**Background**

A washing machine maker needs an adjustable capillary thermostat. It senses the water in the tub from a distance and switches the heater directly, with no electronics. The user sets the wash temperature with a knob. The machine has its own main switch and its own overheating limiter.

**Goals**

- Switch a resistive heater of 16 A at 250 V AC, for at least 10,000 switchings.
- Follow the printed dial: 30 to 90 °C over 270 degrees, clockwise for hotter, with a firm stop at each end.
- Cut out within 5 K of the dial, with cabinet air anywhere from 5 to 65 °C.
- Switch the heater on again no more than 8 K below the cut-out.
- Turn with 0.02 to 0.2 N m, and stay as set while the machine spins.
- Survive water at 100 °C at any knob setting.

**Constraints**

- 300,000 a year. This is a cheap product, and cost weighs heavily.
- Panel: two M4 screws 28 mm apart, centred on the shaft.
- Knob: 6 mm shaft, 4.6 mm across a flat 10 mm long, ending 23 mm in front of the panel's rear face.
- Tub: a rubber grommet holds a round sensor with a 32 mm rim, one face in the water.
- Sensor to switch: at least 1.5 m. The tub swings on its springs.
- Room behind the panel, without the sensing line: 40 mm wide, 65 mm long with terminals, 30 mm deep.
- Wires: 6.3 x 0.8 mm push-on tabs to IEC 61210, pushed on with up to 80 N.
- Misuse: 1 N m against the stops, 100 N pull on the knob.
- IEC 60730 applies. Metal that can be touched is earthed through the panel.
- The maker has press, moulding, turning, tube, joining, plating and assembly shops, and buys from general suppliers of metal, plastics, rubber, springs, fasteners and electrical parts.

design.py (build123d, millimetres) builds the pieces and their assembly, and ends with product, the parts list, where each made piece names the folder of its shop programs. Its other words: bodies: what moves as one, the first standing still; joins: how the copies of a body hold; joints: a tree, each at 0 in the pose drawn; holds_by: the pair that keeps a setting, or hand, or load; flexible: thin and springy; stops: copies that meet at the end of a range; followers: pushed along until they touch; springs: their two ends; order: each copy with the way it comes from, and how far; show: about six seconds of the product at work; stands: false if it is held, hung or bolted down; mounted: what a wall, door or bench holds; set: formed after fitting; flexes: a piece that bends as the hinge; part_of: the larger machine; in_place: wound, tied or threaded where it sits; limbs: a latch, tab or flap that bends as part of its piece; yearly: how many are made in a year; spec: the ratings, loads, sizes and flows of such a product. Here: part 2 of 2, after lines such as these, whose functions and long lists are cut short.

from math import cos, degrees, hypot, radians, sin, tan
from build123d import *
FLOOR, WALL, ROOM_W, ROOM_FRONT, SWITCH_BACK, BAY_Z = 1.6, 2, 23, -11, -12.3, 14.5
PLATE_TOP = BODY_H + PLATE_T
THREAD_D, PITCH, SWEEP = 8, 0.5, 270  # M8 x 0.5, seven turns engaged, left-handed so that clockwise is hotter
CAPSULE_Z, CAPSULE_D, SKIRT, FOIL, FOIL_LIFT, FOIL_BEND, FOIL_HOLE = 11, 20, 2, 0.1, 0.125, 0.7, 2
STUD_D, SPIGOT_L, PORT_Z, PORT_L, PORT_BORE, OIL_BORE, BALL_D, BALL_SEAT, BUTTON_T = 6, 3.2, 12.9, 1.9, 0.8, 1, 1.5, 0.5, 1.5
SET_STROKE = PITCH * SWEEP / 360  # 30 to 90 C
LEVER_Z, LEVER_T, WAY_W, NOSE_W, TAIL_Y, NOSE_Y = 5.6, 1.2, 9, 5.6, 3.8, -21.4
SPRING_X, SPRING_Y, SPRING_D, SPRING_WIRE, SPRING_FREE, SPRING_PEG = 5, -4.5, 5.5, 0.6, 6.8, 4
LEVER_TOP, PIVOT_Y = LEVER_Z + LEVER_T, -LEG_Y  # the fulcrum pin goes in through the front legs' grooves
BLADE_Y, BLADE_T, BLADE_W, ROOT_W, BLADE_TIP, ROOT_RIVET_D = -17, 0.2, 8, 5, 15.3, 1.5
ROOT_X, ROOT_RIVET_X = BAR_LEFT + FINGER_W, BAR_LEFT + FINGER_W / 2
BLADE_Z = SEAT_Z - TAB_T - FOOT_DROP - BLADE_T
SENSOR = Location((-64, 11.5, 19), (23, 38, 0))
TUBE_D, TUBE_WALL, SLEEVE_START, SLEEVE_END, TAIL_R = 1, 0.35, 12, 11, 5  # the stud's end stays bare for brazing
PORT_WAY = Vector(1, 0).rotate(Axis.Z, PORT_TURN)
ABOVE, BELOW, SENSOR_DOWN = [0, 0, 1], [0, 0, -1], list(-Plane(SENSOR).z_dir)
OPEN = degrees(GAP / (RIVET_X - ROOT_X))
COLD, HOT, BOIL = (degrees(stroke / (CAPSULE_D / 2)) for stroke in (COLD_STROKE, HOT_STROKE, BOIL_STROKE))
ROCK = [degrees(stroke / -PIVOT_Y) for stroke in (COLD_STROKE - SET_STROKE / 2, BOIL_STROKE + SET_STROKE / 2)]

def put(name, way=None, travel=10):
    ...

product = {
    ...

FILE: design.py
    "joints": [
        {"name": "setting", "type": "screw", "on": "frame", "moves": "shaft", "at": [0, 0, PLATE_TOP], "axis": ABOVE, "pitch": -PITCH, "range": [-SWEEP / 2, SWEEP / 2], "holds_by": ["Friction ring-1", "Shaft-1"]},
        {"name": "capsule", "type": "slide", "on": "frame", "moves": "capsule", "at": list(PORT_WAY * STUD_D / 2 + (0, 0, PORT_Z)), "axis": BELOW, "range": [-SET_STROKE / 2, SET_STROKE / 2], "flexes": "Capillary-1"},
        {"name": "heat", "type": "hinge", "on": "capsule", "moves": "button", "at": [0, -CAPSULE_D / 2, CAPSULE_Z], "axis": [-1, 0, 0], "range": [COLD, BOIL], "flexes": "Lower membrane-1", "holds_by": "load"},
        {"name": "lever", "type": "hinge", "on": "frame", "moves": "lever", "at": [0, PIVOT_Y, LEVER_TOP], "axis": [-1, 0, 0], "range": ROCK},
    ],
    "limbs": [{"name": "switch", "of": "Snap spring-1", "box": [[ROOT_X, -BLADE_W, -1], [BLADE_TIP + 1, BLADE_W, 2]], "at": [ROOT_X, BLADE_Y, BLADE_Z], "axis": [0, -1, 0], "range": [0, OPEN], "with": ["Moving contact-1", "Tongue-1"]}],
    "stops": [
        {"joint": "setting", "at": -SWEEP / 2, "between": ["Stop washer-1", "Front plate-1"]},
        {"joint": "setting", "at": SWEEP / 2, "between": ["Stop washer-1", "Front plate-1"]},
        {"joint": "switch", "at": 0, "between": ["Moving contact-1", "Fixed contact-1"]},
        {"joint": "switch", "at": OPEN, "between": ["Moving contact-1", "Gap screw-1"]},
    ],
    "followers": [
        {"joint": "capsule", "between": ["Capsule stud-1", "Shaft-1"], "toward": -1},
        {"joint": "lever", "between": ["Calibration screw-1", "Button-1"], "toward": -1},
        {"joint": "switch", "between": ["switch", "Pusher-1"], "toward": -1},
    ],
    "springs": [{"copy": f"Return spring-{n}", "from": ["frame", [x, SPRING_Y, FLOOR]], "to": ["lever", [x, SPRING_Y, LEVER_Z]]} for n, x in ((1, -SPRING_X), (2, SPRING_X))],
    "order": [
        # the tube is still straight when the sensor is brazed on and the sleeve slid over its other end; only then are the two coiled, together
        {"group": "line", "steps": [
            put("Capillary-1"), *[put(name, SENSOR_DOWN) for name in ("Sensor boss-1", "Sensor back-1", "Sensor cup-1")],
            {"put": ["Sleeve-1"], "in_place": "threaded"}, {"put": ["Kink guard-1"], "in_place": "threaded"}]},
        {"group": "lower half", "steps": [put("Lower membrane-1"), put("Button-1", BELOW)]},
        # the stud is brazed and rinsed before the membranes go on; the oil is filled under vacuum before the ball, and is no piece
        {"group": "element", "steps": [
            put("@line"), put("Capsule stud-1", list(-PORT_WAY), 3), put("Upper membrane-1", BELOW), put("@lower half", BELOW), put("Fill ball-1", ABOVE)]},
        {"group": "block", "steps": [put("Insert-1"), put("Switch block-1", ABOVE)]},
        # the tongue is seated first; a tapered pilot then draws the root's hole over the foot's for the rivet
        {"group": "switch", "steps": [
            put("Snap spring-1"), put("Tongue-1", ABOVE), put("Moving contact-1", BELOW), put("Common terminal-1", ABOVE), put("Root rivet-1", BELOW),
            put("@block", ABOVE), put("Short rivet-1", BELOW), put("Gap screw-1", ABOVE)]},
        {"group": "terminal", "steps": [put("Contact terminal-1"), put("Fixed contact-1", ABOVE)]},
        {"group": "rocker", "steps": [put("Lever-1"), put("Pusher-1", ABOVE), put("Calibration screw-1", BELOW)]},
        {"group": "spindle", "steps": [put("Shaft-1"), put("Friction ring-1", BELOW)]},  # thread and socket are greased
        # the stud goes into the shaft in plain sight, and the crimp keeps it there
        {"group": "head", "steps": [
            put("Front plate-1"), put("Bush-1", ABOVE), put("@spindle", ABOVE), put("Stop washer-1", BELOW), put("Plug-1", ABOVE), put("@element", BELOW)]},
        put("Body-1"), {"put": ["Return spring-1", "Return spring-2"], "from": ABOVE, "travel": 25}, put("@rocker", ABOVE, 25), put("Fulcrum pin-1", [1, 0, 0], 35),
        put("@terminal", ABOVE, 20), put("@switch", ABOVE, 20), {"put": ["Long rivet-1", "Long rivet-2"], "from": BELOW, "travel": 20}, put("@head", ABOVE, 40),
    ],
    "show": [
        {"move": {"setting": SWEEP / 2}, "seconds": 1}, {"move": {"setting": -SWEEP / 2}, "seconds": 2},
        {"move": {"heat": HOT}, "seconds": 1}, {"move": {"heat": 0}, "seconds": 1}, {"move": {"setting": 0}, "seconds": 1},
    ],
    "spec": {
        "volts": 250, "grams": 75, "mates": [["Front plate-1", "M4"]],
        "loads": [{"joint": "setting", "newton_metres": 1}, {"on": "Shaft-1", "newtons": 100, "way": ABOVE}, {"on": "Common terminal-1", "newtons": 80, "way": [0, 1, 0]}],
        "work": [{"drive": "setting", "by": "finger", "out": "capsule", "travel": SET_STROKE}],
        "flows": [{"of": "oil", "bar": 2, "in": list((SENSOR * Pos(0, 0, -1.5)).position), "out": [0, 0, PORT_Z - 1], "bore": TUBE_D - 2 * TUBE_WALL}],
    },
    # the machine's panel earths the plate through the two M4 screws, and the crimp bonds capillary, capsule and sensor to it; fuse and limiter are the machine's
    "stands": False, "mounted": ["Front plate-1"], "part_of": "washing machine",
}
